We clean settling basins and process-water pits for industrial plants, and today we have to drain them or send divers.
We want a tracked underwater dredging crawler, run from the shore on a tether, which our own workshop will build and our crews will maintain.

1. Volume: 40 a year.
2. Size and mass: it fits a space 2,000 mm long, 950 mm wide and 900 mm high with its couplings on. It weighs no more than 500 kg, our hoists' limit.
3. It works 10 m deep in fresh process water with up to 200 mg/l of chloride.
4. It delivers 60 m³/h of slurry, up to a fifth of it settled silt, at 25 m of head. It passes 15 mm stones.
5. Each pass clears a strip at least 550 mm wide. The working end travels 100 mm clear of the floor and reaches 100 mm below it, and lifts 40 kg of silt.
6. It drives at 15 m/min, turns on the spot on dry concrete, and presses on the floor with no more than 20 kPa on average in air.
7. It withstands 2,500 N head-on, 1,000 N from whichever shore line snags, and a 300 N side tug at each oil coupling.
8. It connects to our shore equipment:
   - oil at 16 MPa and 115 l/min, on ISO 16028 couplings, DN19 for pressure and DN25 for return, with a separate drain line
   - 24 V, 180 W
   - water at 0.4 MPa and 35 l/min, to loosen silt and rinse the tracks
   - a DN65 cam-lock slurry hose
9. If the stop is pressed or power fails, all motion stops and nothing raised comes down.
10. The operator ashore gets a lit picture of the working end.
11. Crews renew wearing parts with hand tools.
12. The workshop has machining, sheet-metal work, welding, finishing and electronics assembly. Suppliers offer castings, forgings, mouldings, extrusions, gears, springs, rubber parts and hydraulics.

---

**What the basin asks for**

Lifting 60 m³/h by 25 m takes 60/3,600 × 1,000 × 9.81 × 25 = 4.1 kW in water alone. The 180 W of electricity can therefore only steer valves and feed the camera and lamp. Oil does the work.

The hardest drive case is turning on dry concrete. With 400 kg, 0.9 m of track on the floor and a friction of 0.8, the turning resistance is 0.8 × 3,924 × 0.9/4 = 706 N·m.

**Stacking the machine inside 950 mm**

The valves with their hoses and bends take a dry box about 680 mm wide. Set between two 180 mm tracks, it would make the machine 1,040 mm wide. So the hull stands over the tracks, on a bent saddle welded to two cross tubes.

The pump has three possible places. On the lid, its 340 mm from casing to motor top would bring the height to 960 mm. Behind the hull, it would draw through more than a metre of hose that flexes with the head, and stand in the way of the shore couplings. It goes on the lifting head, right behind the suction, and needs no flexing suction hose.

**Bringing a wide strip to one suction**

A bare suction mouth draws only what lies around it. A 196 mm auger with opposed flights moves silt to the middle, where twelve slots, 16 mm wide, let it through to the pump. The hood's lower half is a trough about the auger's axis, with a constant gap of 8 mm. The flights start half a turn apart, so they don't grip a stone where they meet.

The slots wear. Cut into the welded hood, they would take the whole hood with them, and a plate screwed on its inside would narrow the gap. So they are in a rolled 6 mm plate, let into a window in the hood. Its six countersunk screws lie flush and hold in two bars welded behind the hood.

At 72 rpm the two flights sweep 28 m³/h. The required 12 m³/h of silt is about four tenths of that.

A motor in line with the auger would reach 566 mm from the centreline: 325 mm of hood, 36 of bearing, 55 of shaft and 150 of motor. With 403 mm on the other side, that is 969 mm. A 1:1 chain puts the motor above the hood, its body pointing inward, and the case ends at 416 mm. The motor takes 160 ml a turn and is relieved at 10 MPa, so it gives 160 × 10/(2π) = 255 N·m before losses and about 220 after them. The chain runs in oil kept 0.2 bar above the water by a compensator, so the case needn't resist depth.

**Raising the head**

Two arms pivot between the tracks. Two 40/22 cylinders with 100 mm of stroke pull the head up. Each gives 876 mm² × 16 MPa = 14 kN, on a lever of at least 179 mm. Head and silt, about 157 kg at roughly 0.35 m, need 540 N·m; the cylinders give 5,000 N·m, or about 4,350 after losses. Pilot checks hold them.

**Passing stones through the pump**

The 176 mm impeller has three vanes and turns at 2,400 rpm. Its rim runs at 22 m/s, and half of u²/g is 25 m, so there is no head in hand. The casing's tongue stands 18 mm off the impeller: a round stone that passes the slots passes the pump.

The motor gives 54 N·m, or 13.6 kW. The duty needs about 11 kW with heavy slurry at 45% efficiency. The shaft runs in a double seal with an oil chamber, and back vanes keep grit away from it.

**Tracks and drives**

Tracks 100 mm wide would press with 3,924/(2 × 0.9 × 0.1) = 22 kPa. Tracks of 180 mm press with 12 kPa.

Turning takes 706/0.52 = 1.36 kN a side. With half the tether's pull that is 1.86 kN, or 256 N·m at the 137.5 mm pitch radius. Each hub drive, 12 ml with a 1:25 reducer, is rated at 600 N·m. A twelve-tooth sprocket moves 864 mm a turn, so 17.5 rpm gives 15.1 m/min.

The idler's recoil spring pushes with 5.9 kN as fitted and 9.8 kN on its stop. Wheels run in oil behind metal face seals.

**Keeping 10 m of water out of a sheet box**

Plain plate over the 674 mm floor would need 11 mm: 0.1 × 674²/(2 × 11²) = 188 MPa. That is about 38 kg more than 3 mm sheet, while five bars under the floor weigh 10 kg. So the hull is 3 mm stainless 304 with these bars. The widest floor strip, 105 mm, sees 0.1 × 105²/(2 × 3²) = 61 MPa, and the 145 mm walls see 117 MPa.

Two ribs carry the 5 mm lid. Across their 251 mm bay it sees 0.1 × 251²/(2 × 5²) = 126 MPa, against a proof stress of 210. The lid lies on metal and squeezes a 5 mm O-ring by 1.2 mm, so loads on the lifting eyes don't pass through rubber.

Any two eyes must carry 500 kg, 500 × 9.81/2 = 2,450 N each. Slings 1 m long lean about 25° and add 1,100 N inward. On levers of 28 and 45 mm these bend the eye's foot with 118 N·m, or 127 MPa across its bolt holes, a quarter of the 520 that break 304. Each M8 bolt takes about 4 kN, and breaks at 25. But the load isn't shared evenly: the head, about 117 kg, hangs 0.8 m ahead of the eyes' middle. A front eye that took it all would see 254 MPa, past the proof stress, so the foot must be thickened for the share that the centre of gravity gives.

**What is cut, cast and bought**

At 40 a year, press tools have no place. Hull, beams, saddle and head are laser-cut, bent or rolled, and welded in 304, which this water just allows without paint.

The casing's spiral has to be cast. Volute and bearing housing are iron; impeller and wear plate are 42CrMo4, hardened after machining. Sand moulds need only patterns and core boxes. Auger stubs, pins and pump shaft are stainless 420, for strength and wear. Blade and sprockets are cut from 450 HB wear plate.

Tracks, hub drives, motors, cylinders, valves, flights, bearings and seals are bought.

**Lines to a moving head**

Five proportional valves sit on one manifold in the hull. The pressure-compensated flows are 85 l/min for the pump, 12 for the auger and 6 each for lift and both tracks. With 20 for the auger they would add up to 123 of the shore's 115, and something would slow. The drain has a line of its own, so return pressure can't lift the parking brakes. The two main couplings differ in size and gender and can't be crossed.

The slurry hose arches over the lid and bows sideways; the head takes up that slack as it goes down. The tether's strain rope pulls on an eye under the hull, and the slurry hose on a bracket bolted through the lid into its rim. A 6 mm pad backs the wall at the two main couplings. Fifteen 1.5 mm jets use about 31 l/min.

**Building and servicing**

The chassis is welded first, then takes drives, tensioners and rollers. The head is built with its auger and pump, pinned on, and the tracks are laid round. The hull's lid rim is machined after welding; the hull is leak-tested, dowelled and screwed to the saddle. Cylinders, chain drive, valves and hoses follow, then the lid, and last the slurry hose.

Before hands go under the raised head, a square steel tube, 100 × 100 × 4 mm and 700 mm long, is pushed in from the side under the hood's end plates, behind the blade, and the head is let down on it. The tube is to come loose with each crawler.

The blade comes off with seven bolts, and the screen with six screws once the auger is out. For the impeller, the pump's slurry and oil hoses are undone, and the pump leaves its deck by four screws and its cover by six. Shims reset the vane gap.

**Check against the brief**

Four things called for here are not yet in the model that follows and hold up its release: the larger impeller with its casing, thicker lifting eyes, load-holding valves on the cylinders, and the steel tube.

- Size: met. About 1,730 mm long with the head raised, 820 wide and 780 high at the hose, or 790 with the operator's radio transmitter laid on the lid.
- Mass: to be tested. The estimate is 400 kg, but the pieces add up to about 455. Weigh the first machine on a floor scale. The bolts carry 500 kg on any two eyes, on slings at least 1 m long; the eyes must first be thickened. How the rim passes this into the 3 mm sheet isn't worked out, so a proof lift with 750 kg on two eyes must show it before release. That takes a crane rated for the load, as the hoists' limit is 500 kg.
- 10 m depth: to be tested, with a pressure test of the seals.
- Chloride: to be tested. 200 mg/l is about the usual limit for 304 in cold water, with nothing over for crevices under silt and seals, and the bare 420 pins and shafts stand less. What pits must change to 316L or duplex.
- Flow and head: missed, probably by a little; there is no margin on head, and the machine's own elbow and hose take some of it. The impeller must grow by what these losses ask, and the casing with it to keep 18 mm at the tongue; that takes more of the motor's 13.6 kW, which at 45% reach 25 × 13.6/11 = 31 m in all, so the losses must be checked against that first. 15 mm stones: met, by 16 mm slots.
- Strip: to be tested. The blade is 630 mm wide, but the flights end about 265 mm either side of the middle, so the outermost silt must slide in to them. The chain case stands 100 mm beyond it on one side and a wash valve 88 mm on the other, so silt stays along walls.
- Reach: met. 126 mm clear of the floor, and the blade's edge 114 mm below it. Lifting 40 kg: met.
- Floor pressure: met, 12 kPa on average (14 at 455 kg); the head's weight puts more on the front. Speed: to be measured. 6 l/min turn a hub at 6,000/(12 × 25) = 20 rpm, and the 15.1 m/min allow for an eighth lost to leakage. Turning: to be tested. The torque suffices, but it takes 1.36 kN a side, and each track grips with 0.8 × 1,962 = 1.57 kN.
- 2,500 N head-on: to be tested. At full depth it asks 2.7 kN of each cylinder.
- 1,000 N pull: met straight backward, at the bracket (61 MPa) and the tow eye (1,000/(2 × 12 × 8) = 5 MPa); to be tested sideways at the slurry coupling. Side tug: to be tested.
- Oil: to be tested. All functions together ask 85 + 12 + 3 × 6 = 115 l/min, all that the shore gives. That leaves nothing over, so it must be measured with everything running.
- Electricity: to be measured. Five coils, camera, lamp and electronics are rated at 4 × 30 + 36 + 2 × 10 + 2 = 178 W of the 180. Water: met, 31 of 35 l/min. Shore couplings: met.
- Stop: to be tested. Valves centre, brakes close and the checks hold the head. But they sit in the hull, so a burst cylinder hose drops a raised head. That stays open until a load-holding valve sits on each cylinder's rod port; hands go under the head only when it lies on its steel tube.
- Picture: to be tested in cloudy water.
- Hand tools: met for blade, screen, impeller, wear plate and tracks. Worn flights mean a new auger, freed by drawing its two stub shafts.
- Cost: not costed.

Three weak spots remain. Under water the machine weighs only about 2.2 kN, so on smooth concrete it grips with about 1.3 kN, little more than a snagged hose pulls. The slurry hose bends to 160–195 mm with the head fully up, under three of its diameters, and counts as a wear part. Hardened 42CrMo4 wears sooner in grit than high-chromium iron.

design.py (build123d, millimetres) builds the pieces and their assembly, and ends with product, the parts list, where each made piece names the folder of its shop programs. Its other words: bodies: what moves as one, the first standing still; joins: how the copies of a body hold; joints: a tree, each at 0 in the pose drawn; stops: copies that meet at the end of a range; loops: pins that close a linkage; couples: gears, screws, belts and cables; rolls: how it runs on the floor; springs: their two ends; cables: drawn only; order: each copy with the way it comes from, and how far; show: about six seconds of the product at work; along: threaded on before the wire is fixed; digs: goes into the ground; yearly: how many are made in a year; spec: the ratings, loads, sizes and flows of such a product; drives: what moves each axis; tools: tool points with their payload. Part 1 of 6:

FILE: design.py
"""Tracked underwater dredging crawler: hydraulic, tethered, with a cross auger and a slurry pump on a lifting head.

x runs forward from the sprockets, y to the left, z up. The head's sizes count from the auger's axis.
"""
import math

from build123d import *


# ---------------------------------------------------------------- standard parts
CLEAR = {3: 3.2, 4: 4.5, 5: 5.5, 6: 6.6, 8: 9, 10: 11, 12: 13.5}
CAP_HEAD = {3: (5.5, 2.5), 4: (7, 3), 5: (8.5, 4), 6: (10, 5), 8: (13, 6), 10: (16, 8), 12: (18, 10)}  # across, key
HEX_HEAD = {6: (10, 4), 8: (13, 5.3), 10: (16, 6.4)}  # across flats, high
NUT = {8: (13, 6.8), 10: (16, 8.4), 16: (24, 14.8), 20: (30, 10)}  # across flats, high
SUNK_HEAD = 2.24  # ISO 10642, times the thread
EDGE_BREAK = 0.3  # ISO 13715: the free edges of pieces that are not tumbled are broken by so much
PORT, MAIN_PORT, GAUGE_PORT, BANJO_PORT = 18, 27, 20, 14  # ISO 9974 oil ports: M18x1.5, M27x2, M20x1.5, M14x1.5
PORT_DEPTH, MAIN_DEPTH, HOSE_END, MAIN_END, WATER_END, SENSOR_LENGTH = 12, 16, 45, 55, 55, 55
OIL_PLUG, OIL_WAY, OIL_PLUG_TAP = 8, 7, 10  # DIN 906 M8x1, its core hole and the depth of its thread
BIG_PLUG, BIG_PLUG_LENGTH = 12, 10  # DIN 906 M12x1.5, and the oil compensators' studs
HOSE_GRIP = 20  # in a crimped ferrule
DN6, DN8, DN16, DN19 = 12, 14, 24, 28  # outside of compact wire-braid oil hose, 21 MPa, which bends to R 50, 55, 90 and 120
PIPE_D, PIPE_WALL, PIPE_PITCH, PIPE_THREAD = 21.3, 2.6, 1.814, 13  # DN15 pipe, R1/2
FITTING = 28  # centre to end of a DN15 elbow or tee
SLURRY_THREAD, SLURRY_PITCH, SLURRY_BORE, SLURRY_GRIP = 75.2, 2.309, 65, 22  # DN65, G2 1/2
BEARING_6204, BEARING_3305, BEARING_61908 = (20, 28.6, 47, 14), (25, 37, 62, 25.4), (40, 47, 62, 12)  # bore, inner ring, outside, width
FACE_RING = (38, 51, 58, 9.5)  # half of a metal face seal 38 x 51 x 20: bore, outside, seat, fitted width
RING_GRIP, JOURNAL_GRIP = 0.02, 0.01  # a turning outer ring's seat N7, a turning journal k5

# ---------------------------------------------------------------- track, 180 x 72 x 37
TRACK_WIDTH, TRACK_PITCH, TRACK_LINKS = 180, 72, 37
GAUGE, WHEELBASE, AXLE_Z = 520, 900, 160
CORD_R = (TRACK_LINKS * TRACK_PITCH - 2 * WHEELBASE) / (2 * math.pi)
TREAD_R, CARCASS_R, LUG_SKEW = 122, 142, 30
TRACK_WING = [(59, TREAD_R), (68, 133), (TRACK_WIDTH / 2, 137)]  # y, r: outside the rollers' paths the inner face falls away to a thin edge
TIE_BAR_Y, TIE_BAR = 42, (12, 4)  # a low rib from lug to lug: wide, high
HORN_Y, HORN_WIDTH, HORN_HEIGHT, POCKET = 25, 20, 20, (44, 26, 16)
SPROCKET_TEETH, SPROCKET_T, TOOTH_HEIGHT, TOOTH_WIDTH = 12, 20, 14, 32
HUB_D, HUB_PCD, DRIVE_PILOT, DRIVE_PCD, DRIVE_SCREWS = 140, 165, 130, 160, 8
DRIVE_FACE, DRIVE_PLATE_T, DRIVE_BACK, DRIVE_PORT_X, DRIVE_DRAIN = 50, 12, 70, 22, 36
DRIVE_PORTS = [(-DRIVE_PORT_X, 0), (DRIVE_PORT_X, 0), (0, DRIVE_DRAIN)]

# ---------------------------------------------------------------- track frame (heights from the sprocket's axis)
BEAM_REAR, BEAM_FRONT, BEAM_LOW, BEAM_TOP, BEAM_WIDTH, BEAM_T, BEAM_BEND = 162, 975, -92, 90, 160, 4, 6
BEAM_INSIDE, BEAM_END_T, BEAM_NOSE = BEAM_WIDTH - 2 * BEAM_T, 12, (70, 47)
NOSE_NOTCH, NOSE_DROP = (30, 14), 4  # top and bend end so far behind the nose, and the wall's corner drops, to clear the drawn-back track by 4 mm
WINDOW_AT, WINDOW_SIZE = (510, 27), (85, 45)
ROLLER_X, ROLLER_D, ROLLER_LENGTH, ROLLER_WAIST, ROLLER_TREAD = (270, 464, 658), 110, 116, 56, 21
ROLLER_Z = ROLLER_D / 2 - TREAD_R
WHEEL_BORE, SEAL_DEPTH, SEAL_GAP, SLEEVE_D, COLLAR_D, COLLAR_NECK, COLLAR_FLATS, AXLE_TAP, ROLLER_DISH = 40, 9, 1, 25, 65, 34, 30, 24, 92
AXLE_THREAD, AXLE_RELIEF, AXLE_STEP, COLLAR_FLATS_Z, COLLAR_OUT, AXLE_OUT = 18, (16.4, 1.5), 14, 14.5, 20.5, 21  # M18x1; the last four count from the hub's face
AXLE_SHIM, YOKE_INSIDE = 1.5, 130  # a wheel goes in with 3 mm of room; shims of 0.5 to 2.5 then fill what welding has left
ROLLER_HUB, IDLER_LENGTH = [inside - 2 * (AXLE_OUT + AXLE_SHIM) for inside in (BEAM_INSIDE, YOKE_INSIDE)]
WHEEL_SEAT, AXLE_RING, AXLE_GLAND = SEAL_DEPTH + BEARING_6204[3], (20, 2), (23.1, 2.8)  # the O-ring on an axle, and its room in the collar
IDLER_HUB, IDLER_RIM, IDLER_RIM_DEPTH, IDLER_WEB = 70, 24, 14, 8
IDLER_FLARE = [(IDLER_HUB + 36, IDLER_WEB / 2 + 2), (IDLER_HUB + 3, 20)]  # from web to hub: diameter, z
IDLER_HOLES, IDLER_HOLE, IDLER_HOLE_PCD = 6, 42, 153
TENSION_Z, STOP_X, STOP_T, YOKE_X, YOKE_T, YOKE_HEIGHT = 18, 535, 10, 730, 10, 70
RAIL, RAIL_REAR, RAIL_LENGTH, RAIL_PLAY = 12, 700, 255, 0.5
SPRING_D, SPRING_WIRE, SPRING_FITTED, SPRING_FREE, SPRING_COILS = 88, 15, 140, 163, 5  # 5.9 kN as fitted and 9.8 kN on its stop
RECOIL, TAKE_UP, STEM_THREAD, ADJUSTER_TAIL = 15, (-30, 10), 21, 30

# ---------------------------------------------------------------- chassis
CROSS_X, CROSS_SIZE, CROSS_WALL, CROSS_Z = (250, 720), 80, 4, 200
CROSS_LENGTH = GAUGE - BEAM_WIDTH
DOUBLER_LENGTH, DOUBLER_LOW, DOUBLER_TOP, DOUBLER_T = 176, -85, 34, 6  # about a cross tube's axis
SADDLE_REAR, SADDLE_FRONT, SADDLE_WIDTH, SADDLE_T, SADDLE_BEND = 150, 750, 320, 4, 6
WEB_FRAME, DOWEL_X, DOWEL_D, DOWEL_GRIP = 24, 360, 10, 12
TOW_ROOT, TOW_AT, TOW_HOLE = -75, -128, 20
RUNNER_Y, RUNNER_X, RUNNER_LENGTH, STRINGER_Y, STRINGER_T = 120, (175, 470, 640), 900, (-230, 0, 230), 10
BAR_WIDTH, BAR_HEIGHT = 30, 20
PLATE_T, FORK_GAP, PIN_D, PIN_PLAY, PIN_HEAD, PIN_FLATS = 8, 32, 20, 0.04, (28, 6), 24
PIN_THREAD, PIN_TAIL, PIN_RELIEF, GREASE_TAP, GREASE_Z = 16, 22, 4, 8, -27
FORK_WIDTH = FORK_GAP + 2 * PLATE_T
PIN_LEAD, BOSS_LENGTH, CYLINDER_EYE = 0.5, FORK_GAP - 2, FORK_GAP - 4  # the side play takes up what welding pulls

# ---------------------------------------------------------------- hull (inside sizes), stiffened for 10 m of water
HULL_REAR, HULL_FRONT, HULL_HALF, FLOOR_Z, SHOULDER_Z, HULL_T, HULL_BEND = -105, 796, 337, 388, 533, 3, 4
LID_X, LID_LENGTH, LID_WIDTH, LID_T, RIM_Z, EAVES_Z = 333, 726, 474, 5, 615, 608
RIM_WIDTH, RIM_STOCK = 35, 2  # rim and ribs are faced by so much, grooved and tapped once the hull is welded
RIM_BEVEL = 7  # 45 degree weld preparation at the rim's four butts, below the faced top
LID_CORD, LID_GROOVE, CORD_INSET, CORD_CORNER = 5, (6.6, 3.8), 25.5, 15  # the lid lies on metal, and squeezes the cord by 1.2 mm
HULL_X = (HULL_REAR + HULL_FRONT) / 2
LID_REAR, LID_FRONT, LID_Z = LID_X - LID_LENGTH / 2, LID_X + LID_LENGTH / 2, RIM_Z + LID_T
SIDE_BOLTS, END_BOLTS = [77 * k for k in range(-4, 5)], [76 * (k + 0.5) for k in range(-3, 3)]
BOLT_INSET, RIM_TAP = 15, 14.5
BOLT_X, BOLT_Y = LID_LENGTH / 2 - BOLT_INSET, LID_WIDTH / 2 - BOLT_INSET
LID_HOLES = [(x, s * BOLT_Y) for s in (-1, 1) for x in SIDE_BOLTS] + [(s * BOLT_X, y) for s in (-1, 1) for y in END_BOLTS]
EYE_SPAN = math.dist((SIDE_BOLTS[-1], BOLT_Y), (BOLT_X, END_BOLTS[-1]))
EYE_WIDTH, EYE_HEIGHT, EYE_HOLE, EYE_HOLE_Z, EYE_OUT, EYE_HEEL, EYE_T, BRACKET_T, BRACKET_BEND = 74, 60, 24, 38, 33, 22, 10, 8, 15
RIB_OFFSET, RIB_T, RIB_FRAME, RIB_POST_Y, RIB_SILL, RIB_LINTEL, GUSSET_DEPTH = 128, 5, 25, 135, 32, 38, 40
SOCKET_D, SOCKET_LENGTH, MAIN_SOCKET_D, MAIN_SOCKET_LENGTH, SLOPE_PORT = 28, 40, 38, 50, 30
FLOOR_PORT_Y = 45
FLOOR_PORTS = {**{f"{side} track {line}": (x * DRIVE_PORT_X, s * FLOOR_PORT_Y) for s, side in ((-1, "right"), (1, "left")) for x, line in ((-1, "a"), (1, "b"))}, "track drain": (110, -32)}  # x, y
FRONT_PORTS = {"right cap": (-60, 440), "left cap": (60, 440), "pump drain": (-130, 425)}  # y, z
SLOPE_PORTS = {"right rod": -85, "left rod": 85, "auger a": -25, "auger b": 25, "right lamp": -150, "left lamp": 150}
REAR_PORT_Z, DRAIN_Y, UMBILICAL_Y = 485, -90, -170
REAR_MAINS, PUMP_MAINS, PUMP_PORT_Z = {"pressure": -265, "return": -200, "relief": 200}, {"pump a": 120, "pump b": 175}, 440  # y
SOCKET_PAD, SOCKET_PAD_T = (150, 134), 6
CAP_PIN, CHEEK_Z, CYLINDER_Y = (902, 463), (400, 522), 240
DIMPLE_D, DIMPLE_DEPTH, DIMPLES = 8, 0.4, [(-42, -28), (-42, -3), (-42, 22), (-80, -42), (-80, 30)]  # in a cheek, from its pin

# ---------------------------------------------------------------- valves and electrics
MANIFOLD_WIDTH, MANIFOLD_LENGTH, MANIFOLD_HEIGHT, FOOT_HEIGHT, FOOT_LENGTH = 104, 290, 96, 15, 110
STATIONS = {"right track": (-112, -1), "lift": (-62, 1), "pump": (0, 1), "auger": (62, 1), "left track": (112, -1)}  # y, side of its ports
NG6 = {"p": (0, 10.4), "t": (0, -10.4), "ab": (8.75, 0), "way": 7.5, "screw": 5, "grip": 42,
       "screws": [(x, s * y) for x, y in ((-19.05, 16.25), (21.45, 15.5)) for s in (-1, 1)]}  # ISO 4401-03
NG10 = {"p": (0, 16.7), "t": (-23.8, -9.5), "ab": (10.3, 1.6), "way": 11, "screw": 6, "grip": 30,
        "screws": [(a * 27, b * 23) for a in (-1, 1) for b in (-1, 1)]}  # ISO 4401-05
FACES = {name: NG10 if name == "pump" else NG6 for name in STATIONS}
SERVICE_DEPTHS, GALLERY_X, GALLERY_DEPTH, GALLERY_D, PUMP_PORT_DEPTH, PUMP_WAY = (16, 52), 23, 74, 18.5, 32, 13
FOOT_HOLES, MANIFOLD_FOOT_Y, MODULE_HEIGHT, VALVE_TAP, VALVE_HEIGHT, PUMP_VALVE_HEIGHT = 82, 87, 40, 12, 48, 76
TRAY_X, TRAY_LENGTH, TRAY_HALF, TRAY_HEIGHT, TRAY_FOOT_Y, TRAY_T, TRAY_BEND = 100, 140, 135, 130, 152, 2, 3
BOARD_SIZE, BOARD_T, STANDOFF = (130, 220), 1.6, 10
BOARD_HOLES = [(x, y) for x in (-59, 59) for y in (-104, -20, 20, 104)]
PLUG_PITCH, PLUG_HOLE, PLUG_HEIGHT, PLUG_X = 3.96, 1.7, 17, 50  # JST VH
VALVE_PLUG_Y, SUPPLY_PLUG_Y, SENSOR_PLUG_Y, SMALL_PLUG_Y = (-80, -40, 0, 40, 80), -40, (-80, 62), 86  # the last two: camera and gyro; lamp
HEADERS = [(PLUG_X, y, 3) for y in VALVE_PLUG_Y] + [(-PLUG_X, SUPPLY_PLUG_Y, 8), (-PLUG_X, SMALL_PLUG_Y, 2)] + [(-PLUG_X, y, 4) for y in SENSOR_PLUG_Y]  # x, y, ways
XH_PITCH, XH_WIDTH, XH_END, XH_HEIGHT, PRESSURE_PLUG_Y, PROBE_PLUG_Y = 2.5, 5.75, 2.45, 9.8, 40, 0  # JST XH for the 5 V sensors, so that their leads fit no 24 V header
XH_HEADERS = [(PRESSURE_PLUG_Y, 3, 0.95), (PROBE_PLUG_Y, 2, 1)]  # y, ways, hole
GYRO_SIZE, GYRO_Z, GYRO_SCREWS = (46, 40, 20), 80, 34

# ---------------------------------------------------------------- lamps and water pipes
LAMP_Y, LAMP_D, LAMP_STEP, LAMP_FLANGE, LAMP_LENGTH, LAMP_PIVOT, LAMP_PCD = 265, 62, 74, 100, 70, 29, 87
LAMP_BORE, LAMP_FLOOR, GLASS_D, GLASS_T, GLASS_PLAY, BEZEL_T, LED_SCREWS = 40, 12, 66, 6, 0.2, 3, 28
GLASS_RING, GLASS_GROOVE, LAMP_WINDOW = (55, 2.5), (3.4, 2), 50  # the O-ring sits on its groove's inner wall, which the water pushes it against
STIRRUP_AT, STIRRUP_HEIGHT, STIRRUP_WIDTH, STIRRUP_T = 22, 67, 20, 3
PAD_T, FEED_Z, FEED_AT, FEED_START, FEED_END = 6, 524, 65, -130, 340
PIPE_OFF = HULL_T + PAD_T + PIPE_D / 2
WASH_OFF, WASH_Z, TEE_X, TEE_LEAN, BALL_VALVE_LENGTH, NIPPLE_HEX, WASH_END = 35, 460, -66, 10, 52, 8, 733
BALL_VALVE_X = TEE_X + FITTING + NIPPLE_HEX + BALL_VALVE_LENGTH / 2
PIPE_SOCKET, PIPE_SOCKET_X = 34, BALL_VALVE_X + BALL_VALVE_LENGTH / 2 + NIPPLE_HEX
WASH_START = PIPE_SOCKET_X + PIPE_SOCKET - PIPE_THREAD
NOZZLE_LEAN = 20  # a wash pipe is turned inward in its clamps, so that its jets strike the track
NOZZLE_X, NOZZLE_SPIGOT, CLAMP_X, CLAMP_SIZE, CLAMP_SCREWS, CLAMP_GAP, CAP_HEIGHT = (100, 415, 675), 8, (131, 623), (30, 50), 36, 2, 14

# ---------------------------------------------------------------- head
AUGER_AT, HEAD_TILT, LIFT_RANGE = (1250, 203), 8, (-23.5, 6)
HOOD_X, HOOD_R, HOOD_END, HOOD_T, HOOD_HALF, HOOD_TOP_LIP, HOOD_LOW_LIP, TOE_LENGTH = 15, 125, 260, 6, 317, 55, 70, 108
HOOD_KNEE = 150  # below this angle the hood is a trough about the auger's axis, so that the gap never narrows
TROUGH_R = HOOD_R + HOOD_X * math.cos(math.radians(HOOD_KNEE))
BLADE_SPAN, BLADE_T, BLADE_EDGE, BLADE_BEVEL, BLADE_BOLT_AT, BLADE_BOLTS = (40, 110), 8, 2, 30, 55, [90 * k for k in range(-3, 4)]  # along the lower lip
SCREEN_SLOTS, SCREEN_SLOT, SCREEN_PITCH, SCREEN_ROWS, SCREEN_ARC = 6, 16, 28, (152, 178), 21
SCREEN_SPAN, SCREEN_WIDTH, SCREEN_BAR, SCREEN_SCREWS = (148.5, 202.5), 218, 32, (156, 175.5, 195)  # the first and last are angles
SCREEN_PLAY = (2, 0.5)  # degrees at each end, so that the curved plate goes in from the auger's side, and mm at each side
PIVOT, ARM_Y, ARM_LOW, DECK_Z, DECK_REAR, BOSS_D, BUSH_D = (-405, 130), 130, 25, 110, -335, 40, 25
THROAT_HALF, THROAT_T, THROAT_REAR, THROAT_ANGLE = 80, 3, -270, 208
SCREEN_BAR_Y = THROAT_HALF + THROAT_T + SCREEN_BAR / 2
ROD_PIN, LUG_FEET = (-88, 142), (106, 144)
SPRAY_BLOCK_X, SPRAY_BLOCK_Y, SPRAY_BLOCK, SPRAY_HOLE, SPRAY_HOLE_PITCH, SPRAY_START = 60, (-200, 295), (70, 40, 20), 22, 32, -292
SPRAY_AT = (SPRAY_BLOCK_X + SPRAY_HOLE_PITCH / 2, HOOD_R + SPRAY_BLOCK[1] / 2)
SPRAY_JETS, JET_PITCH, JET_D, NOZZLE_BORE = 9, 60, 1.5, 5
AUGER_TUBE, AUGER_WALL, AUGER_HALF, FLIGHT_WIDTH, FLIGHT_T, FLIGHT_PITCH, FLIGHT_TURNS = 76.1, 3.6, 272, 60, 4, 128, 2
FLIGHT_R, FLIGHT_START = (AUGER_TUBE + FLIGHT_WIDTH) / 2 + 0.1, 8
HUB_SPIGOT, HUB_COLLAR, HUB_NECK, HUB_PIN, STUB_D, STUB_START = 20, 6, 26, 19, 25, 255
UNIT_BOLTS, UNIT_SIZE, UNIT_FLANGE, UNIT_HEIGHT, INSERT_D = 70, 95, 14, 36, 34  # UCF205
MOTOR_AT, MOTOR_PILOT, MOTOR_BOLTS, MOTOR_LENGTH = (-58, 247), 82.55, 106.4, 150  # SAE A flange, 0.3 nearer than a taut chain
ORBITAL_SHAFT_END, ORBITAL_KEY = 55, (18, 50)  # an orbital motor's stock 25 mm shaft and its key DIN 6885 8 x 7 x 32, from the flange
SLIDE_SIZE, SLIDE_T, CHAIN_TAKE_UP, SLIDE_BOLTS = 156, 6, 10, [(x, y) for x in (-56, 56) for y in (-62, 62)]
SLIDE_BOSS, SLIDE_BOSS_T, PILOT_DEPTH, SHAFT_WAY, SLIDE_RING, SLIDE_GROOVE = 132, 12, 6.5, 32, (60, 3), (4, 2.3)  # the motor's seat, and the O-ring that slides on the plate
STUB_SEAL, STUB_SEAL_GRIP = 47, 0.2  # DIN 3760, 25 x 47
CHAIN_PITCH, CHAIN_TEETH, CHAIN_LINKS, CHAIN_ROLLER, CHAIN_INSIDE, CHAIN_PLATES = 25.4, 12, 32, 15.88, 17.02, (21, 7)  # ISO 606 16B-1
CHAIN_Y, WHEEL_T, WHEEL_LENGTH, WHEEL_HUB, WHEEL_SCREW_Z = 370, 16, 36, 60, 18
MOTOR_WHEEL_LENGTH, MOTOR_WHEEL_SCREW_Z = 50, 26  # the motor's wheel has a long hub, which reaches back over the shaft's key
CHAIN_R = CHAIN_PITCH / (2 * math.sin(math.pi / CHAIN_TEETH))
CHAIN_SPAN, CHAIN_ANGLE = math.hypot(*MOTOR_AT), math.degrees(math.atan2(MOTOR_AT[1], MOTOR_AT[0]))
CASE_R, CASE_T, CASE_DEPTH, CASE_FLANGE_R, CASE_FLANGE_T, CASE_SCREW_R, CASE_PORT = 68, 3, 69, 89, 6, 80, 150
CASE_BOSS, CASE_PLUG_R = (24, 10), 56
GASKET_T, GASKET_GAP = 3, 2.5  # as cut, and as the screws squeeze it
CASE_SPAN = CHAIN_SPAN + CHAIN_TAKE_UP
CASE_PLUGS = [(-CASE_PLUG_R, 0), (CASE_SPAN + CASE_PLUG_R, 0)]  # to fill and drain at the bottom, to vent at the top
MOTOR_WHEEL_Z = CHAIN_Y - HOOD_HALF + SLIDE_BOSS_T
CASE_HOLES = ([(x * CASE_SPAN, s * CASE_SCREW_R) for x in (0, 0.5, 1) for s in (-1, 1)]
              + [(x + way * CASE_SCREW_R * math.cos(math.pi / 6), s * CASE_SCREW_R / 2) for x, way in ((0, -1), (CASE_SPAN, 1)) for s in (-1, 1)])
CYLINDER_BORE, CYLINDER_ROD, CYLINDER_SHUT, CYLINDER_STROKE, CYLINDER_PORTS = 40, 22, 253, 100, (50, 172)

# ---------------------------------------------------------------- slurry pump (heights from the volute's underside)
PUMP_X, VOLUTE_HEIGHT, DRUM_R, DRUM_AT, DRAFT = -205, 100, 130, (6, 4), 2
SPIRAL_R, SPIRAL_STEP, VOLUTE_DECK, GATE_X = 111, 6, 23, DRUM_AT[0] - DRUM_R - 1  # the tongue stands 18 off the impeller, more than the screen passes
TONGUE_R, THROAT_R, THROAT_WALL = 6, 16, 14  # the wall is thickest where the sand is turned into the bend
OUTLET, OUTLET_TOP, OUTLET_D, OUTLET_NECK, OUTLET_BEND = (87, -140), 198, 94, 88, 90
OUTLET_BORE, OUTLET_SEAT, OUTLET_GRIP, OUTLET_SCREW, OUTLET_SEAL, OUTLET_STEP, RISER_BORE = 65, 78, 30, 9, 72, 17, 60
LEAD_IN, LEAD_ANGLE = 2.5, 30  # in the bores that an O-ring enters
LOCK_GROOVE = (9, 3)  # wide and deep, for the riser's set screws
LOW_BORE, TOP_BORE, COVER_D, COVER_T, COVER_PCD, EYE_D, BELL_D, TOP_PCD, PUMP_TAP = 182, 120, 240, 12, 202, 85, 124, 172, 15
DECK_SCREWS = [(x, y) for x in (-25, 25) for y in (-106, 106)]
HOUSING_FLANGE, HOUSING_FLANGE_T, HOUSING_D, HOUSING_HEIGHT, HOUSING_PCD, ADAPTER_D, ADAPTER_T = 204, 14, 122, 95, 94, 140, 20
IMPELLER_D, IMPELLER_VANES, VANE_T, VANE_ROOT, VANE_LOW, SHROUD_Z, SHROUD_T, IMPELLER_HUB, IMPELLER_BORE = 176, 3, 11, 2.5, 24, 64, 7, (37, 75), 20
BACK_VANES, BACK_VANE_T, BACK_VANE_SPAN, SHIMS, SHIM_T = 6, 7, (30, 84), 2, 0.5
HUB_KEYWAY, BELLOWS_GRIP, CUP_GRIP = 6.05, 0.04, 1  # DIN 6885 D10 for a 6 mm key; the mechanical seal's bellows and cup
SEAL_SEAT, CUP_DEPTH, CHAMBER_D, CHAMBER_LOW, CHAMBER_TOP, SEAL_PLATE_T, SEAL_PLATE_PCD = 40, 8, 84, 87, 115, 5, 104  # the seals' oil chamber
FILL_ANGLE, VENT_ANGLE, COMPENSATOR_ANGLE, VENT_Z, VENT_R, VENT_D = 60, 0, 120, 131, 38.5, 6  # it is filled from below and vented from its roof, so that both seals lie under oil
LOW_BEARING_Z, TOP_BEARING_Z, SPACER_D, ADAPTER_SPIGOT, SHAFT_TOP, SHAFT_HEAD, MOTOR_SHAFT = 128, 194, 72, 7, 209, 45, 22
SPLINE_TEETH, SPLINE_PITCH_D, SPLINE_FLANK, SPLINE_BACKLASH = 13, 13 * 25.4 / 16, 23, 0.3  # ANSI B92.1 16/32, as on SAE J744 shafts; the flanks are drawn straight
SOCKET_SPLINE, MOTOR_SPLINE, SOCKET_DEPTH = (19.2, 22.4), (18.6, 21.8), 37  # minor and major diameters
SOCKET_RELIEF, SOCKET_PILOT = (24, 6), (18, 2)  # the broach runs out in the relief, and its chips fall into the drilled hole's end
SHAFT_SHOULDER, SPACER_Z = IMPELLER_HUB[1] + SHIMS * SHIM_T, LOW_BEARING_Z + BEARING_3305[3]
ADAPTER_Z, BEARING_FLOAT = VOLUTE_HEIGHT + HOUSING_HEIGHT, 0.4
GEAR_MOTOR_SCREWS, GEAR_MOTOR_PILOT, GEAR_MOTOR_HEIGHT = [(x, y) for x in (-30, 30) for y in (-52, 52)], 50.8, 125
RISER_SOCKET, NIPPLE_FREE, ELBOW_LEG, UNION_LENGTH = 70, 65, 65, 68
SLURRY_NIPPLE = NIPPLE_FREE + 2 * SLURRY_GRIP
BRACKET_X, BRACKET_TOE, BRACKET_WIDTH, BRACKET_HEIGHT, COUPLING_Z, LOCK_RING = -90, 20, 110, 138, 695, (92, 14)
BRACKET_BOLTS = [(-BOLT_X, y) for y in END_BOLTS[1:3]]
BRACKET_Y = (BRACKET_BOLTS[0][1] + BRACKET_BOLTS[1][1]) / 2
TRANSMITTER_AT = (428, 22)

SIDES = (-1, 1)  # right, left
X, Y, Z = Vector(1, 0, 0), Vector(0, 1, 0), Vector(0, 0, 1)
UP = (Align.CENTER, Align.CENTER, Align.MIN)
DOWN = (Align.CENTER, Align.CENTER, Align.MAX)


# ================================================================ sketch helpers
def polar(r, angle):
    return r * math.cos(math.radians(angle)), r * math.sin(math.radians(angle))


def circle_of(d, count, start=0):
    return [polar(d / 2, start + 360 * k / count) for k in range(count)]


def half_section(*corners):
    """The half section of a round piece from its (diameter, z) corners, to revolve about z."""
    with BuildSketch(Plane.XZ, mode=Mode.PRIVATE) as section:
        Polygon(*[(d / 2, z) for d, z in corners], align=None)
    return section.sketch


def drilled(d, depth):
    """The room that a twist drill leaves, down from z = 0."""
    with BuildPart(mode=Mode.PRIVATE) as room:
        revolve(half_section((0, 0), (d, 0), (d, -depth), (0, -depth - 0.3 * d)), Axis.Z)
    return room.part


def bent_section(plane, corners, t, radius):
    """The section of a bent sheet, from the corners of its middle line."""
    with BuildSketch(plane, mode=Mode.PRIVATE) as section:
        with BuildLine():
            FilletPolyline(*corners, radius=radius + t / 2)
        trace(line_width=t)
    return section.sketch


def touch(point, centre, r, side):
    """Where a line from the point touches the circle: side 1 keeps the circle on the line's right."""
    dx, dy = point[0] - centre[0], point[1] - centre[1]
    x, y = polar(r, math.degrees(math.atan2(dy, dx) - side * math.acos(r / math.hypot(dx, dy))))
    return centre[0] + x, centre[1] + y


def lug_outline(centre, r, *corners):
    """A plate with a round nose: from the nose through the corners and back, clockwise."""
    first, last = touch(corners[0], centre, r, -1), touch(corners[-1], centre, r, 1)
    with BuildSketch(mode=Mode.PRIVATE) as outline:
        Polygon(first, *corners, last, centre, align=None)
        with Locations(centre):
            Circle(r)
    return outline.sketch


def belt_outline(a, a_r, b, b_r):
    """Two circles and the tangents round them."""
    out, spread = (b - a).normalized(), math.degrees(math.acos((a_r - b_r) / (b - a).length))
    left, right = out.rotate(Axis.Z, spread), out.rotate(Axis.Z, -spread)
    with BuildSketch(mode=Mode.PRIVATE) as outline:
        with BuildLine():
            ThreePointArc(a + left * a_r, a - out * a_r, a + right * a_r)
            Line(a + right * a_r, b + right * b_r)
            ThreePointArc(b + right * b_r, b + out * b_r, b + left * b_r)
            Line(b + left * b_r, a + left * a_r)
        make_face()
    return outline.sketch


def hexagon(flats, z=0):
    with BuildSketch(Plane.XY.offset(z), mode=Mode.PRIVATE) as outline:
        RegularPolygon(flats / 2, 6, major_radius=False)
    return outline.sketch


def outline_edges(plate):
    """The edges round both faces of a plate that lies across z."""
    return [e for face in plate.faces().filter_by(Plane.XY) for e in face.outer_wire().edges()]


def on_loop(s, span, r):
    """A place s along a belt round two wheels of radius r, from its rearmost point over the top: x along it, z outward."""
    s = (s + math.pi * r / 2) % (2 * span + 2 * math.pi * r)
    if s < math.pi * r:
        x, angle = 0, math.degrees(s / r) - 180
    elif s < math.pi * r + span:
        x, angle = s - math.pi * r, 0
    elif s < 2 * math.pi * r + span:
        x, angle = span, math.degrees((s - span) / r) - 180
    else:
        x, angle = 2 * span + 2 * math.pi * r - s, 180
    return Pos(x, 0, 0) * Rot(0, angle, 0) * Pos(0, 0, r)


def aim(origin, z, x=None):
    return Location(Plane(origin, x_dir=x, z_dir=z))


def upright(x, y, z):
    """A flat piece stood up along the machine: its y becomes up."""
    return aim((x, y, z), -Y, X)


def point(place, x=0, y=0, z=0):
    return (place * Pos(x, y, z)).position


def way(place, direction=Z):
    return point(place, *direction) - place.position


def slope_plane(edge, top, outward):
    """The inside of a sloping hull face: x along its foot, y up the slope, z outward."""
    rise = Vector(top) - Vector(edge)
    along = Z.cross(outward)
    return Plane(edge, x_dir=along, z_dir=along.cross(rise))


FRONT_SLOPE = slope_plane((HULL_FRONT, 0, SHOULDER_Z), (LID_FRONT, 0, EAVES_Z), X)
REAR_SLOPE = slope_plane((HULL_REAR, 0, SHOULDER_Z), (LID_REAR, 0, EAVES_Z), -X)
HEAD = Pos(AUGER_AT[0], 0, AUGER_AT[1]) * Rot(0, -HEAD_TILT, 0)
PUMP = HEAD * Pos(PUMP_X, 0, DECK_Z + PLATE_T + COVER_T)
PIVOT_AT = point(HEAD, PIVOT[0], 0, PIVOT[1])
FEED_FRONT = point(Location(FRONT_SLOPE), 0, FEED_AT, PIPE_OFF)
FEED_ROUTE = [Vector(HULL_REAR - PIPE_OFF, FEED_START, FEED_Z), Vector(HULL_REAR - PIPE_OFF, -HULL_HALF - PIPE_OFF, FEED_Z),
              Vector(FEED_FRONT.X, -HULL_HALF - PIPE_OFF, FEED_Z), FEED_FRONT - Y * (HULL_HALF + PIPE_OFF), FEED_FRONT + Y * FEED_END]
PIPE_SHORT = FITTING - PIPE_THREAD
FEED_LENGTHS = [(b - a).length - 2 * PIPE_SHORT for a, b in zip(FEED_ROUTE, FEED_ROUTE[1:])]
SPRAY_LENGTH = FEED_END - PIPE_SHORT - SPRAY_START
JET_Z = [-SPRAY_START + JET_PITCH * (k - SPRAY_JETS // 2) for k in range(SPRAY_JETS)]


# ================================================================ undercarriage
def make_track():
    """Bought rubber track: staggered, forked lugs outside; guide horns, drive pockets and two thin wings inside."""
    half, crown, inner = TRACK_WIDTH / 2, AXLE_Z - CORD_R + 2, TREAD_R - CORD_R
    lugs = []
    for side in SIDES:
        with BuildPart() as lug:
            for z, root, edge, wide in ((0, 14, half - 0.5, 22), (crown, 20, half - 14, 9)):
                with BuildSketch(Plane.XY.offset(z)):
                    Polygon(*[(x + LUG_SKEW * (0.5 - y / half), side * y) for x, y in ((-wide, root), (wide, root), (wide, edge), (-wide, edge))], align=None)
            loft()
            for z, root, edge, wide in ((0, 18, 58, 11), (crown - 1, 22, 52, 5)):  # its second prong
                with BuildSketch(Plane.XY.offset(z)):
                    Polygon(*[(x + 0.6 * (y - 56), side * y) for x, y in ((-wide, root), (wide, root), (wide, edge), (-wide, edge))], align=None)
            loft()
        lugs.append(lug.part)
    with BuildPart() as horn:
        with BuildSketch(Plane.XZ):
            Polygon((-15, inner + 2), (15, inner + 2), (9, inner - HORN_HEIGHT), (-9, inner - HORN_HEIGHT), align=None)
        extrude(amount=HORN_WIDTH / 2, both=True)
    with BuildPart() as pad:  # the centre rib rises at each link
        with BuildSketch(Plane.XZ):
            Trapezoid(54, CARCASS_R + 11 - CORD_R, 65, align=(Align.CENTER, Align.MIN))
        extrude(amount=9, both=True)
    links = [[on_loop((k + shift) * TRACK_PITCH, WHEELBASE, CORD_R) for k in range(TRACK_LINKS)] for shift in (0, 0.5)]
    with BuildPart() as part:
        for y, rise, width in ((0, 0, TRACK_WIDTH), (0, 5, 22), *[(s * TIE_BAR_Y, TIE_BAR[1], TIE_BAR[0]) for s in SIDES]):  # carcass, centre rib and tie bars
            with BuildSketch(Plane.XZ.offset(y)), Locations((WHEELBASE / 2, 0)):
                SlotCenterToCenter(WHEELBASE, 2 * (CARCASS_R + rise))
                SlotCenterToCenter(WHEELBASE, 2 * TREAD_R, mode=Mode.SUBTRACT)
            extrude(amount=width / 2, both=True)
        for s in SIDES:
            for y, r in TRACK_WING:
                with BuildSketch(Plane.XZ.offset(s * y)), Locations((WHEELBASE / 2, 0)):
                    SlotCenterToCenter(WHEELBASE, 2 * r)
            loft(ruled=True, mode=Mode.SUBTRACT)
        for row, lug in zip(links, lugs):
            with Locations(*row):
                add(lug)
        with Locations(*links[1]):
            add(pad.part)
        with Locations(*links[1]), Locations((0, -HORN_Y, 0), (0, HORN_Y, 0)):
            add(horn.part)
        with Locations(*links[0]), Locations((0, 0, inner + POCKET[2])):
            Box(POCKET[0], POCKET[1], POCKET[2] + 6, align=DOWN, mode=Mode.SUBTRACT)
        with BuildSketch(Plane.XZ), Locations((WHEELBASE / 2, 0)):
            SlotCenterToCenter(WHEELBASE, 2 * AXLE_Z)
        extrude(amount=TRACK_WIDTH, both=True, mode=Mode.INTERSECT)
    return part.part


def make_drive_case():
    """Fixed part of the hub drive: motor, counterbalance valve, brake, mounting flange and spindle. Its case drain is on top."""
    with BuildPart() as part:
        revolve(half_section((0, -DRIVE_BACK), (DRIVE_PILOT - 16, -DRIVE_BACK), (DRIVE_PILOT - 6, -DRIVE_BACK + 5), (DRIVE_PILOT - 6, -16), (DRIVE_PILOT - 0.05, -13),
                             (DRIVE_PILOT - 0.05, 0), (180, 0), (180, 16), (140, 16), (140, 23), (90, 23), (90, 85), (0, 85)), Axis.Z)
        with Locations(*circle_of(DRIVE_PCD, DRIVE_SCREWS)):
            Cylinder(5, 16, align=UP, mode=Mode.SUBTRACT)
        with Locations((0, 0, -DRIVE_BACK)), Locations(*DRIVE_PORTS):
            Cylinder(PORT / 2, PORT_DEPTH + 3, align=UP, mode=Mode.SUBTRACT)
    return part.part


def make_drive_hub():
    """Turning part of the hub drive: planetary housing with its cover and two oil plugs."""
    seat, end = DRIVE_FACE - SPROCKET_T / 2, DRIVE_FACE + BEAM_WIDTH / 2
    with BuildPart() as part:
        revolve(half_section((90.1, 23.1), (185, 23.1), (185, seat), (HUB_D - 0.05, seat), (HUB_D - 0.05, end - 14), (HUB_D - 4, end - 12), (HUB_D - 4, end - 2), (HUB_D - 8, end),
                             (122, end), (122, end - 2), (118, end - 2), (118, end), (0, end), (0, 85.1), (90.1, 85.1)), Axis.Z)
        with Locations((0, 0, seat)), Locations(*circle_of(HUB_PCD, DRIVE_SCREWS)):
            Hole(5)
        with Locations((0, 0, end)), Locations(*circle_of(84, 2, 140)):
            Cylinder(12, 2, align=DOWN, mode=Mode.SUBTRACT)
            Cylinder(10, 2, align=DOWN)
            Cylinder(3.5, 6, align=DOWN, mode=Mode.SUBTRACT)
    return part.part


def make_sprocket():
    """Twelve teeth that push on the track's cores"""
    with BuildPart() as part:
        with BuildSketch() as outline:
            Circle(TREAD_R)
            with PolarLocations(0, SPROCKET_TEETH):
                Polygon((TREAD_R - 6, -TOOTH_WIDTH / 2 - 3), (TREAD_R + TOOTH_HEIGHT, -8), (TREAD_R + TOOTH_HEIGHT, 8), (TREAD_R - 6, TOOTH_WIDTH / 2 + 3), align=None)
            fillet(outline.vertices().filter_by(lambda v: math.hypot(v.X, v.Y) < TREAD_R + 1), 9)
            fillet(outline.vertices().filter_by(lambda v: math.hypot(v.X, v.Y) > TREAD_R + TOOTH_HEIGHT - 1), 5)
            Circle(HUB_D / 2, mode=Mode.SUBTRACT)
            with Locations(*circle_of(HUB_PCD, DRIVE_SCREWS)):
                Circle(CLEAR[10] / 2, mode=Mode.SUBTRACT)
        extrude(amount=SPROCKET_T)
    return part.part


def beam_half(side, edge_break):
    """Two of these are welded into an inverted channel, with the tensioner's window and a slot for the idler. The seam is"""
    y, z = side * (BEAM_WIDTH - BEAM_T) / 2, BEAM_TOP - BEAM_T / 2
    notch, wall = BEAM_FRONT - NOSE_NOTCH[1], BEAM_TOP - BEAM_BEND - BEAM_T
    with BuildPart() as part:
        extrude(bent_section(Plane.YZ.offset(BEAM_REAR), [(0, z), (y, z), (y, BEAM_LOW)], BEAM_T, BEAM_BEND), BEAM_FRONT - BEAM_REAR, dir=X)
        with BuildSketch(Plane.XZ):
            Polygon((BEAM_FRONT - BEAM_NOSE[0], BEAM_LOW), (BEAM_FRONT, BEAM_LOW), (BEAM_FRONT, BEAM_LOW + BEAM_NOSE[1]), align=None)
            Polygon((notch, wall - 1), (BEAM_FRONT, wall - NOSE_DROP), (BEAM_FRONT, BEAM_TOP), (notch, BEAM_TOP), align=None)
            with Locations(WINDOW_AT):
                RectangleRounded(*WINDOW_SIZE, 8)
            with Locations(*[(x, ROLLER_Z) for x in ROLLER_X]):
                Circle(CLEAR[10] / 2)
        extrude(amount=BEAM_WIDTH, both=True, mode=Mode.SUBTRACT)
        with BuildSketch(Plane.XY.offset(BEAM_TOP)), Locations((BEAM_FRONT, 0)):
            RectangleRounded(450, IDLER_RIM + 16, 10)
            RectangleRounded(160, 2 * HORN_Y + HORN_WIDTH + 12, 10)  # the track's horns pass here
            RectangleRounded(2 * NOSE_NOTCH[0], 2 * TRACK_WING[1][0] + 2, 4)
        extrude(amount=-BEAM_T, mode=Mode.SUBTRACT)
        if edge_break:  # the wall's foot, nose and window
            walls = part.faces().filter_by(Plane.XZ).sort_by(SortBy.AREA)[-2:]
            free = [e for e in walls.edges() if not e.is_closed and e.center().X > BEAM_REAR + 1 and e.center().Z < wall - NOSE_DROP]
            chamfer(free, edge_break)
    return part.part


def make_right_beam_half(edge_break=EDGE_BREAK):
    return beam_half(-1, edge_break)


def make_left_beam_half(edge_break=EDGE_BREAK):
    return beam_half(1, edge_break)


def make_beam_end():
    with BuildPart() as part:
        with BuildSketch() as outline:
            with Locations((0, (BEAM_TOP + BEAM_LOW) / 2)):
                Rectangle(BEAM_WIDTH, BEAM_TOP - BEAM_LOW)
            fillet(outline.vertices().group_by(Axis.Y)[-1], BEAM_BEND + BEAM_T)
        extrude(amount=BEAM_END_T)
    return part.part


def make_drive_plate():
    """Carries the hub drive behind the beam"""
    root = BEAM_REAR - BEAM_END_T
    with BuildPart() as part:
        extrude(lug_outline((0, 0), 98, (root, 82), (root, -82)), DRIVE_PLATE_T, dir=Z)
        Hole(DRIVE_PILOT / 2)
        with Locations(*circle_of(DRIVE_PCD, DRIVE_SCREWS)):
            Hole(CLEAR[10] / 2)
    return part.part


def make_stop_plate():
    """The bulkhead in the beam that the grease cylinder pushes on"""
    low, top = TENSION_Z - YOKE_HEIGHT / 2, BEAM_TOP - BEAM_T
    with BuildPart() as part:
        with BuildSketch() as outline:
            with Locations((0, (low + top) / 2)):
                Rectangle(BEAM_INSIDE, top - low)
            chamfer(outline.vertices().group_by(Axis.Y)[-1], 10)
            with Locations((0, TENSION_Z)):
                Circle(10.5, mode=Mode.SUBTRACT)
        extrude(amount=STOP_T)
    return part.part


def make_rail():
    """Guides the yoke"""
    with BuildPart() as part:
        Box(RAIL_LENGTH, RAIL, RAIL, align=(Align.MIN, Align.CENTER, Align.CENTER))
    return part.part


def wheel_bore(length):
    """A wheel's bore from top to bottom: at each end a seat for half a face seal and one for a 6204 bearing."""
    seal, seat, end = FACE_RING[2] - RING_GRIP, BEARING_6204[2] - RING_GRIP, length / 2
    top = [(seal + 1, end), (seal, end - 1), (seal, end - SEAL_DEPTH), (seat + 1, end - SEAL_DEPTH), (seat, end - SEAL_DEPTH - 0.5), (seat, end - WHEEL_SEAT), (WHEEL_BORE, end - WHEEL_SEAT)]
    return top + [(d, -z) for d, z in reversed(top)]


FLARE_FOOT, FLARE_TOP = [Vector(d / 2, 0, z) for d, z in IDLER_FLARE]
ROLLER_PLUG, IDLER_PLUG, IDLER_OIL_WAY = aim((ROLLER_WAIST / 2, 0, 0), X), aim(FLARE_TOP + (FLARE_FOOT - FLARE_TOP) / 3, (FLARE_FOOT - FLARE_TOP).cross(Y)), 40


def make_roller():
    """Two dished treads astride the track's horns. Like the idler, it is filled with gear oil through a plug"""
    end = ROLLER_LENGTH / 2
    top = [(ROLLER_WAIST, end - ROLLER_TREAD), (ROLLER_D, end - ROLLER_TREAD), (ROLLER_D, end - 2), (ROLLER_D - 4, end), (ROLLER_DISH + 2, end), (ROLLER_DISH, ROLLER_HUB / 2)]
    with BuildPart() as part:
        revolve(half_section(*wheel_bore(ROLLER_HUB), *[(d, -z) for d, z in reversed(top)], *top), Axis.Z)
        with Locations(ROLLER_PLUG):
            Cylinder(OIL_PLUG / 2, OIL_PLUG_TAP, align=DOWN, mode=Mode.SUBTRACT)
    return part.part


def idler_holes():
    """Cast through the web, with draft toward both faces."""
    with BuildPart() as holes:
        with Locations(*circle_of(IDLER_HOLE_PCD, IDLER_HOLES)), Locations(Pos(), Rot(180, 0, 0)):
            Cone(IDLER_HOLE / 2, IDLER_HOLE / 2 + 1, IDLER_RIM / 2, align=UP)
    return holes.solids()


def make_idler():
    """A cast disc wheel whose rim runs between the horns"""
    end, rim = IDLER_LENGTH / 2, 2 * (TREAD_R - IDLER_RIM_DEPTH)
    top = [(2 * TREAD_R, IDLER_RIM / 2 - 2), (2 * TREAD_R - 4, IDLER_RIM / 2), (rim, IDLER_RIM / 2), (rim - 16, IDLER_WEB / 2), *IDLER_FLARE, (IDLER_HUB, end)]
    with BuildPart() as part:
        revolve(half_section(*wheel_bore(IDLER_LENGTH), *[(d, -z) for d, z in reversed(top)], *top), Axis.Z)
        add(idler_holes(), mode=Mode.SUBTRACT)
        with Locations(IDLER_PLUG):
            Cylinder(OIL_PLUG / 2, 2 * OIL_PLUG_TAP, mode=Mode.SUBTRACT)
            Cylinder(OIL_WAY / 2, IDLER_OIL_WAY, align=DOWN, mode=Mode.SUBTRACT)
    return part.part


def axle(hub):
    """A fixed axle with a shoulder between the bearings. Each end is threaded for a seal collar, stands just proud of it, and is tapped M10 for the frame"""
    end, shoulder, step, seat, (root, wide) = hub / 2 + AXLE_OUT, hub / 2 - WHEEL_SEAT, hub / 2 + AXLE_STEP, BEARING_6204[0], AXLE_RELIEF
    top = [(SLEEVE_D, shoulder), (seat, shoulder), (seat, step - 1.5), (AXLE_THREAD, step), (root, step), (root, step + wide), (AXLE_THREAD, step + wide),
           (AXLE_THREAD, end - 0.6), (AXLE_THREAD - 1.2, end), (10, end), (10, end - AXLE_TAP), (0, end - AXLE_TAP)]
    with BuildPart() as part:
        revolve(half_section(*top, *[(d, -z) for d, z in reversed(top)]), Axis.Z)
    return part.part


def make_roller_axle():
    return axle(ROLLER_HUB)


def make_idler_axle():
    return axle(IDLER_LENGTH)


def sleeve(bore, outside, length):
    """A plain turned sleeve with a lead-in at its foot."""
    with BuildPart() as part:
        revolve(half_section((bore, 0), (outside - 1, 0), (outside, 0.5), (outside, length), (bore, length)), Axis.Z)
    return part.part


def make_seal_sleeve():
    """Clamps a bearing's inner ring, and shuts the O-ring into the seal collar"""
    return sleeve(BEARING_6204[0] + 0.05, SLEEVE_D + 2, 2 * SEAL_DEPTH + SEAL_GAP)

def make_seal_collar():
    """Screwed on the axle by two flats, it clamps sleeve and inner ring and holds the face seal shut, in the frame or out of it. z counts from the hub's face"""
    seal, bore, floor, (gland, deep) = FACE_RING[2] - RING_GRIP, BEARING_6204[0] + 0.05, SEAL_GAP + SEAL_DEPTH, AXLE_GLAND
    with BuildPart() as part:
        revolve(half_section((seal + 1, SEAL_GAP), (COLLAR_D, SEAL_GAP), (COLLAR_D, floor + 2), (COLLAR_D - 4, floor + 4), (COLLAR_NECK, floor + 4), (COLLAR_NECK, COLLAR_OUT - 1),
                             (COLLAR_NECK - 2, COLLAR_OUT), (AXLE_THREAD, COLLAR_OUT), (AXLE_THREAD, AXLE_STEP + 0.5), (bore, AXLE_STEP + 0.5),
                             (bore, floor + deep), (gland, floor + deep), (gland, floor), (seal, floor), (seal, SEAL_GAP + 1)), Axis.Z)
        with Locations(*[(0, s * (COLLAR_FLATS + 10) / 2, COLLAR_FLATS_Z) for s in SIDES]):
            Box(COLLAR_NECK, 10, 10, align=UP, mode=Mode.SUBTRACT)
    return part.part


def make_face_ring():
    """Bought half of a metal face seal: a lapped iron ring in its rubber ring, with its back on z = 0"""
    bore, outside, seat, width = FACE_RING
    with BuildPart() as part:
        revolve(half_section((outside - 2, 0), (seat - 2, 0), (seat, 1), (seat, 6), (seat - 3, 7.5), (outside, 7.5), (outside, width), (bore + 5, width), (bore, width - 0.5), (bore, 1), (outside - 2, 1)), Axis.Z)
    return part.part


def yoke_arm(hand):
    """From the yoke's back to the idler's axle, countersunk on its outer face"""
    with BuildPart() as part:
        with BuildSketch() as outline:
            with Locations((YOKE_X + YOKE_T - WHEELBASE, 0)):
                Rectangle(WHEELBASE - YOKE_X + 20, YOKE_HEIGHT, align=(Align.MIN, Align.CENTER))
            chamfer(outline.vertices().group_by(Axis.X)[-1], 5)
            with Locations(((YOKE_X - WHEELBASE) / 2, 0)):
                SlotOverall(100, 28, mode=Mode.SUBTRACT)
        extrude(amount=YOKE_T)
        with Locations((0, -hand * TENSION_Z, YOKE_T)):
            CounterSinkHole(CLEAR[10] / 2, 5 * SUNK_HEAD, counter_sink_angle=90)
    return part.part


def make_right_yoke_arm():
    return yoke_arm(1)


def make_left_yoke_arm():
    return yoke_arm(-1)


def make_yoke_back():
    """The recoil spring's front seat"""
    with BuildPart() as part:
        with BuildSketch():
            Rectangle(YOKE_INSIDE + 2 * YOKE_T, YOKE_HEIGHT)
            Circle(SPRING_D / 2)
            Circle(10.2, mode=Mode.SUBTRACT)
        extrude(amount=YOKE_T)
    return part.part


def make_adjuster_rod():
    """Bought grease cylinder, fixed part: grease valve tapped M6, M20 tail, collar, rod and piston"""
    with BuildPart() as part:
        revolve(half_section((0, 8 - ADJUSTER_TAIL), (6, 8 - ADJUSTER_TAIL), (6, -ADJUSTER_TAIL), (14, -ADJUSTER_TAIL), (14, -24), (20, -24), (20, 0), (44, 0), (44, 6), (25, 6), (25, 108), (32, 108), (32, 122), (0, 122)), Axis.Z)
    return part.part


def make_adjuster_barrel():
    """Bought grease cylinder, moving part: spring seat, barrel, and a stem with an M16 end"""
    seat = YOKE_X - SPRING_FITTED - STOP_X - STOP_T
    yoke = seat + SPRING_FITTED
    with BuildPart() as part:
        revolve(half_section((25.1, 6 - TAKE_UP[0]), (SPRING_D, 6 - TAKE_UP[0]), (SPRING_D, seat), (48, seat), (48, yoke - RECOIL), (20, yoke - RECOIL), (20, yoke + YOKE_T), (16, yoke + YOKE_T),
                             (16, yoke + YOKE_T + STEM_THREAD), (0, yoke + YOKE_T + STEM_THREAD), (0, 122 - TAKE_UP[0]), (32.1, 122 - TAKE_UP[0]), (32.1, 108 - TAKE_UP[1]), (25.1, 108 - TAKE_UP[1])), Axis.Z)
    return part.part


def make_recoil_spring():
    return ring(SPRING_D - 2 * SPRING_WIRE, SPRING_D, SPRING_FITTED)


# ================================================================ chassis
def make_cross_tube():
    """Ties the two beams together, with a vent for welding"""
    with BuildPart() as part:
        with BuildSketch(Plane.XZ):
            RectangleRounded(CROSS_SIZE, CROSS_SIZE, 2 * CROSS_WALL)
            RectangleRounded(CROSS_SIZE - 2 * CROSS_WALL, CROSS_SIZE - 2 * CROSS_WALL, CROSS_WALL, mode=Mode.SUBTRACT)
        extrude(amount=CROSS_LENGTH / 2, both=True)
        Cylinder(4, CROSS_SIZE, align=DOWN, mode=Mode.SUBTRACT)
    return part.part


def make_doubler():
    """Welded round a cross tube's end, it spreads the track's side thrust over the beam's wall"""
    with BuildPart() as part:
        with BuildSketch() as outline:
            with Locations((0, (DOUBLER_LOW + DOUBLER_TOP) / 2)):
                Rectangle(DOUBLER_LENGTH, DOUBLER_TOP - DOUBLER_LOW)
            fillet(outline.vertices().group_by(Axis.Y)[0], 30)
            with Locations((0, CROSS_SIZE / 2)):
                RectangleRounded(CROSS_SIZE + 0.2, 2 * CROSS_SIZE + 0.2, 2 * CROSS_WALL, mode=Mode.SUBTRACT)
        extrude(amount=DOUBLER_T / 2, both=True)
    return part.part


def make_saddle(edge_break=EDGE_BREAK):
    """Carries the hull over the tracks"""
    y, low, top = (SADDLE_WIDTH - SADDLE_T) / 2, CROSS_Z + CROSS_SIZE / 2, FLOOR_Z - HULL_T - BAR_HEIGHT
    bays = [(SADDLE_REAR + SADDLE_FRONT) / 2 + k * 185 for k in (-1, 0, 1)]
    with BuildPart() as part:
        extrude(bent_section(Plane.YZ.offset(SADDLE_REAR), [(-y, low), (-y, top - SADDLE_T / 2), (y, top - SADDLE_T / 2), (y, low)], SADDLE_T, SADDLE_BEND), SADDLE_FRONT - SADDLE_REAR, dir=X)
        with BuildSketch(Plane.XY.offset(top)):
            with Locations(*[(x, 0) for x in bays]):
                RectangleRounded(145, 180, 25)
            with Locations(*[(x, s * RUNNER_Y) for x in RUNNER_X for s in SIDES]):
                Circle(CLEAR[10] / 2)
            with Locations((DOWEL_X, -RUNNER_Y)):
                Circle(DOWEL_D / 2 + 0.15)
            with Locations((DOWEL_X, RUNNER_Y)):
                SlotCenterToCenter(3, DOWEL_D + 0.3, rotation=90)
        extrude(amount=-SADDLE_T, mode=Mode.SUBTRACT)
        with BuildSketch(Plane.XZ), Locations(*[(x, low + 58) for x in bays]):
            SlotOverall(130, 56)
        extrude(amount=SADDLE_WIDTH, both=True, mode=Mode.SUBTRACT)
        if edge_break:  # both ends, and the windows in the walls
            ends, walls = part.faces().filter_by(Plane.YZ).sort_by(Axis.X), part.faces().filter_by(Plane.XZ)
            windows = [e for wall in walls for wire in wall.inner_wires() for e in wire.edges()]
            chamfer([e for end in (ends[0], ends[-1]) for e in end.edges() if e.center().Z > low + 1] + windows, edge_break)
    return part.part


def make_saddle_web():
    """Stands on a cross tube inside the saddle, and keeps it from racking"""
    width, height = SADDLE_WIDTH - 2 * SADDLE_T, FLOOR_Z - HULL_T - BAR_HEIGHT - SADDLE_T - CROSS_Z - CROSS_SIZE / 2
    with BuildPart() as part:
        with BuildSketch() as outline:
            Rectangle(width, height, align=(Align.CENTER, Align.MIN))
            chamfer(outline.vertices().group_by(Axis.Y)[-1], 8)
            with BuildSketch(mode=Mode.SUBTRACT) as arch:
                Trapezoid(width - 2 * WEB_FRAME, height - WEB_FRAME, 55, align=(Align.CENTER, Align.MIN))
                fillet(arch.vertices().group_by(Axis.Y)[-1], 30)
        extrude(amount=SADDLE_T / 2, both=True)
    return part.part


def pin_plate(outline):
    """One plate of a fork, with its reamed and chamfered pin hole at the origin."""
    with BuildPart() as part:
        extrude(outline, PLATE_T / 2, both=True)
        Hole(PIN_D / 2)
        chamfer(part.edges().filter_by(GeomType.CIRCLE).filter_by(lambda e: abs(e.radius - PIN_D / 2) < 0.01), PIN_LEAD)
    return part.part


def make_pivot_ear():
    """Stands on the front cross tube and carries the head"""
    x, z = CROSS_X[1] + CROSS_SIZE / 2 - PIVOT_AT.X, CROSS_Z - PIVOT_AT.Z
    return pin_plate(lug_outline((0, 0), 26, (x + 25, z - 32), (x, z - 32), (x, z + 55)))


def make_cheek():
    """Holds a lift cylinder's cap end on the hull's front. It is dimpled on both faces, so that one plate serves all four places."""
    x = HULL_FRONT + HULL_T - CAP_PIN[0]
    with BuildPart() as part:
        add(pin_plate(lug_outline((0, 0), 24, (x, CHEEK_Z[0] - CAP_PIN[1]), (x, CHEEK_Z[1] - CAP_PIN[1]))))
        with Locations(*[aim((*spot, s * PLATE_T / 2), Z * s) for spot in DIMPLES for s in SIDES]):
            add(drilled(DIMPLE_D, DIMPLE_DEPTH), mode=Mode.SUBTRACT)
    return part.part


def make_pivot_pin():
    """A shoulder bolt, just shorter than the fork, with two spanner flats."""
    (head, height), d, shoulder, end = PIN_HEAD, PIN_D - PIN_PLAY, 0.5 - FORK_WIDTH, -FORK_WIDTH - PIN_TAIL
    with BuildPart() as part:
        revolve(half_section((0, height), (head - 2, height), (head, height - 1), (head, 0), (d, 0), (d, shoulder + 1), (d - 2, shoulder), (13, shoulder), (13, shoulder - PIN_RELIEF),
                             (PIN_THREAD, shoulder - PIN_RELIEF), (PIN_THREAD, end + 1.5), (PIN_THREAD - 3, end), (6, end), (6, end + GREASE_TAP), (5, end + GREASE_TAP),
                             (5, GREASE_Z + 3), (0, GREASE_Z + 4.5)), Axis.Z)
        with Locations(aim((0, 0, GREASE_Z), Y)):
            Cylinder(1.5, PIN_D, align=UP, mode=Mode.SUBTRACT)
        with Locations(*[(0, s * (PIN_FLATS + 10) / 2, 1) for s in SIDES]):
            Box(head, 10, height, align=UP, mode=Mode.SUBTRACT)
    return part.part


# ================================================================ hull
def mid_corner(before, corner, after):
    """The corner of a hull sheet's middle line, from three corners of its inside, taken anticlockwise."""
    a, b = (Vector(corner) - Vector(before)).normalized(), (Vector(after) - Vector(corner)).normalized()
    return Vector(corner) + (a + b).cross(Z) * (HULL_T / 2 / (1 + a.dot(b)))


def hull_section(plane, inside):
    ends = [2 * Vector(inside[0]) - Vector(inside[1]), *inside, 2 * Vector(inside[-1]) - Vector(inside[-2])]
    return bent_section(plane, [mid_corner(*ends[k:k + 3]) for k in range(len(inside))], HULL_T, HULL_BEND)
